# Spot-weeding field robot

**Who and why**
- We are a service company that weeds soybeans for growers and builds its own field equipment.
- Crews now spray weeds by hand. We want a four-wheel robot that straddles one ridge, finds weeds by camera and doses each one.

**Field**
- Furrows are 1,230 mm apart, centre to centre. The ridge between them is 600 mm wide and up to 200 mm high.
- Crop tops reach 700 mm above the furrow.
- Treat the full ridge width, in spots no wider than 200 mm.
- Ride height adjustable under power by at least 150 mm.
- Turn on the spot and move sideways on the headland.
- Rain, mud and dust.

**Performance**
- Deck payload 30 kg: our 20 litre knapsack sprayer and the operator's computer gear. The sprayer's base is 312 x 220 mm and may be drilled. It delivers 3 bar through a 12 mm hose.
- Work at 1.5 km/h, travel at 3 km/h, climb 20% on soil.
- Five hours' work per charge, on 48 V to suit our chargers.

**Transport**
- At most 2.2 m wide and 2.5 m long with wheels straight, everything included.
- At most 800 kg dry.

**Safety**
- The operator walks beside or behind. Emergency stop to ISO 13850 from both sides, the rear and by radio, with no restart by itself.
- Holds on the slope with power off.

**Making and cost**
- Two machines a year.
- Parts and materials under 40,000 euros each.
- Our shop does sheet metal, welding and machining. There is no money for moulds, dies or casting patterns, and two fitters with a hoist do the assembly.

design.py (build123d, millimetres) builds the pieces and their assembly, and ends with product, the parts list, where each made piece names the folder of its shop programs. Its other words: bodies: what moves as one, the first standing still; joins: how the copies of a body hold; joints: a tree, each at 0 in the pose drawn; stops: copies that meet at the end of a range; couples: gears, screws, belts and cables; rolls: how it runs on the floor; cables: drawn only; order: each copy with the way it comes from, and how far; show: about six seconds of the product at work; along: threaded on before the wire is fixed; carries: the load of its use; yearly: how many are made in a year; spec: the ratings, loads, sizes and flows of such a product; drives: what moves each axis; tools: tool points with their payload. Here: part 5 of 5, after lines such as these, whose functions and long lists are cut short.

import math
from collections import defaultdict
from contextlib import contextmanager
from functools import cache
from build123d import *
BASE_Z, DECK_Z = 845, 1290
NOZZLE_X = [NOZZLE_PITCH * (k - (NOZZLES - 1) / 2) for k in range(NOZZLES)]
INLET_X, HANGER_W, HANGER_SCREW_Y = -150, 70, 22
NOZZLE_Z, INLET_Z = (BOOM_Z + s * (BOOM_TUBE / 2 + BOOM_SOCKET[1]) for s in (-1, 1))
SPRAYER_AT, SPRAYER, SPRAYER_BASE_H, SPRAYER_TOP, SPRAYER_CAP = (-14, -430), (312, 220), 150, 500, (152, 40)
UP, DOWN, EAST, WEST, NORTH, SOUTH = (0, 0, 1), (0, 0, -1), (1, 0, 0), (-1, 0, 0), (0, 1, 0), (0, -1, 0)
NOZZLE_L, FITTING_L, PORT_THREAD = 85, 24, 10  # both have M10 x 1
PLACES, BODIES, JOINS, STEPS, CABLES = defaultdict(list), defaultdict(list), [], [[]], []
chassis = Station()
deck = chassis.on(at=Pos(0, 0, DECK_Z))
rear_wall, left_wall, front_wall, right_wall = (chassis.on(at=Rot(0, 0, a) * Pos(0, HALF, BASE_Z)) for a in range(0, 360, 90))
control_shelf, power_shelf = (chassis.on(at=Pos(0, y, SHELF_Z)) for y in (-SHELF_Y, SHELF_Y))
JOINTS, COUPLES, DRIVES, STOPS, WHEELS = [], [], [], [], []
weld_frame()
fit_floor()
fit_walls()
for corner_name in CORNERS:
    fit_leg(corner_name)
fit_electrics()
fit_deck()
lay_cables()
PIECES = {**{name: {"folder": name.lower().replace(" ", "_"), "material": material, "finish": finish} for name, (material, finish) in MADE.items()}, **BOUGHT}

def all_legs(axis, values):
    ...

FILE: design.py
product = {
    "name": "Four-wheel spot-weeding field robot",
    "yearly": 2,
    "pieces": PIECES,
    "bodies": dict(BODIES),
    "joins": JOINS,
    "joints": JOINTS,
    "stops": STOPS,
    "couples": COUPLES,
    "drives": DRIVES,
    "rolls": {"along": SOUTH, "wheels": WHEELS},  # the camera leads the nozzles
    "tools": [{"on": "Lid-1", "at": [*SPRAYER_AT, DECK_Z], "payload_kg": 30}],
    # 48 V:  battery, 150 A peak, through its main fuse, the isolator (150 A) and the contactor (200 A) to the fuse block; 50 A to each leg on 2 x 10 mm2.
    #        Two 10 A ways, ahead of the contactor, feed the converters. The charging socket has its own lead to the battery.
    # 24 V:  first converter, 5 A: safety relay, contactor coil, radio receiver, control board (3 A fuse), lamp, valves, end switches and the drivers' enable.
    # 12 V:  second converter, 10 A: the computer, which gives 5 V by USB to camera, inertial unit, keyboard, monitor and game pad; the laptop has Ethernet.
    # Each leg: the d 16 power cable and the d 12 CAN cable end on the terminal block in the box; two d 8 links, fused 15 A, feed its drivers.
    #   steering motor, brake, encoder: steering driver (15 A), d 10 lead; its two end switches: the same driver, d 4 leads.
    #   lift motor and encoder: lift driver (15 A), d 7 lead with a slack bow; its two end switches: the same driver, by the junction box in the
    #   drive housing, two cores of the d 12 loop, the terminal block and a d 5 lead.
    #   wheel motor, brake, encoder: wheel driver (40 A), d 12 lead. It hangs on the d 16 loop, and by a d 8 link from the junction box on the d 12 loop.
    # Stop: the three buttons (rear, left, right) and the radio receiver open the safety relay, which drops the contactor, the drivers' enable and the
    #   valves' supply; the brakes then close. The relay closes again only at a press of the reset button, and only if the contactor's mirror contact has closed.
    # Valves and lamp: the control board's seven switched outputs, d 4 leads through the floor. There are no fans.
    "cables": CABLES,
    "order": STEPS[0],
    "carries": [{"on": ["Sprayer base-1"], "newtons": 200}],
    "show": [
        {"light": True, "seconds": 0.3},
        {"move": {"roll": 700}, "seconds": 1.5},
        {"move": all_legs("steer", (-45, 45, -45, 45)), "seconds": 1},
        {"move": all_legs("steer", (90, 90, 90, 90)), "seconds": 1.2},
        {"move": all_legs("steer", (0, 0, 0, 0)), "seconds": 1},
        {"move": all_legs("lift", (120, 120, 120, 120)), "seconds": 1.2},
        {"move": all_legs("lift", (0, 0, 0, 0)), "seconds": 1},
    ],
    "spec": {"grams": 630000, "volts": 48, "run_hours": 5,
             "flows": [{"of": "water", "bar": 3, "in": [INLET_X, 0, INLET_Z + FITTING_L - 2], "out": [x, 0, NOZZLE_Z - NOZZLE_L + 2], "bore": 3} for x in NOZZLE_X]},
}
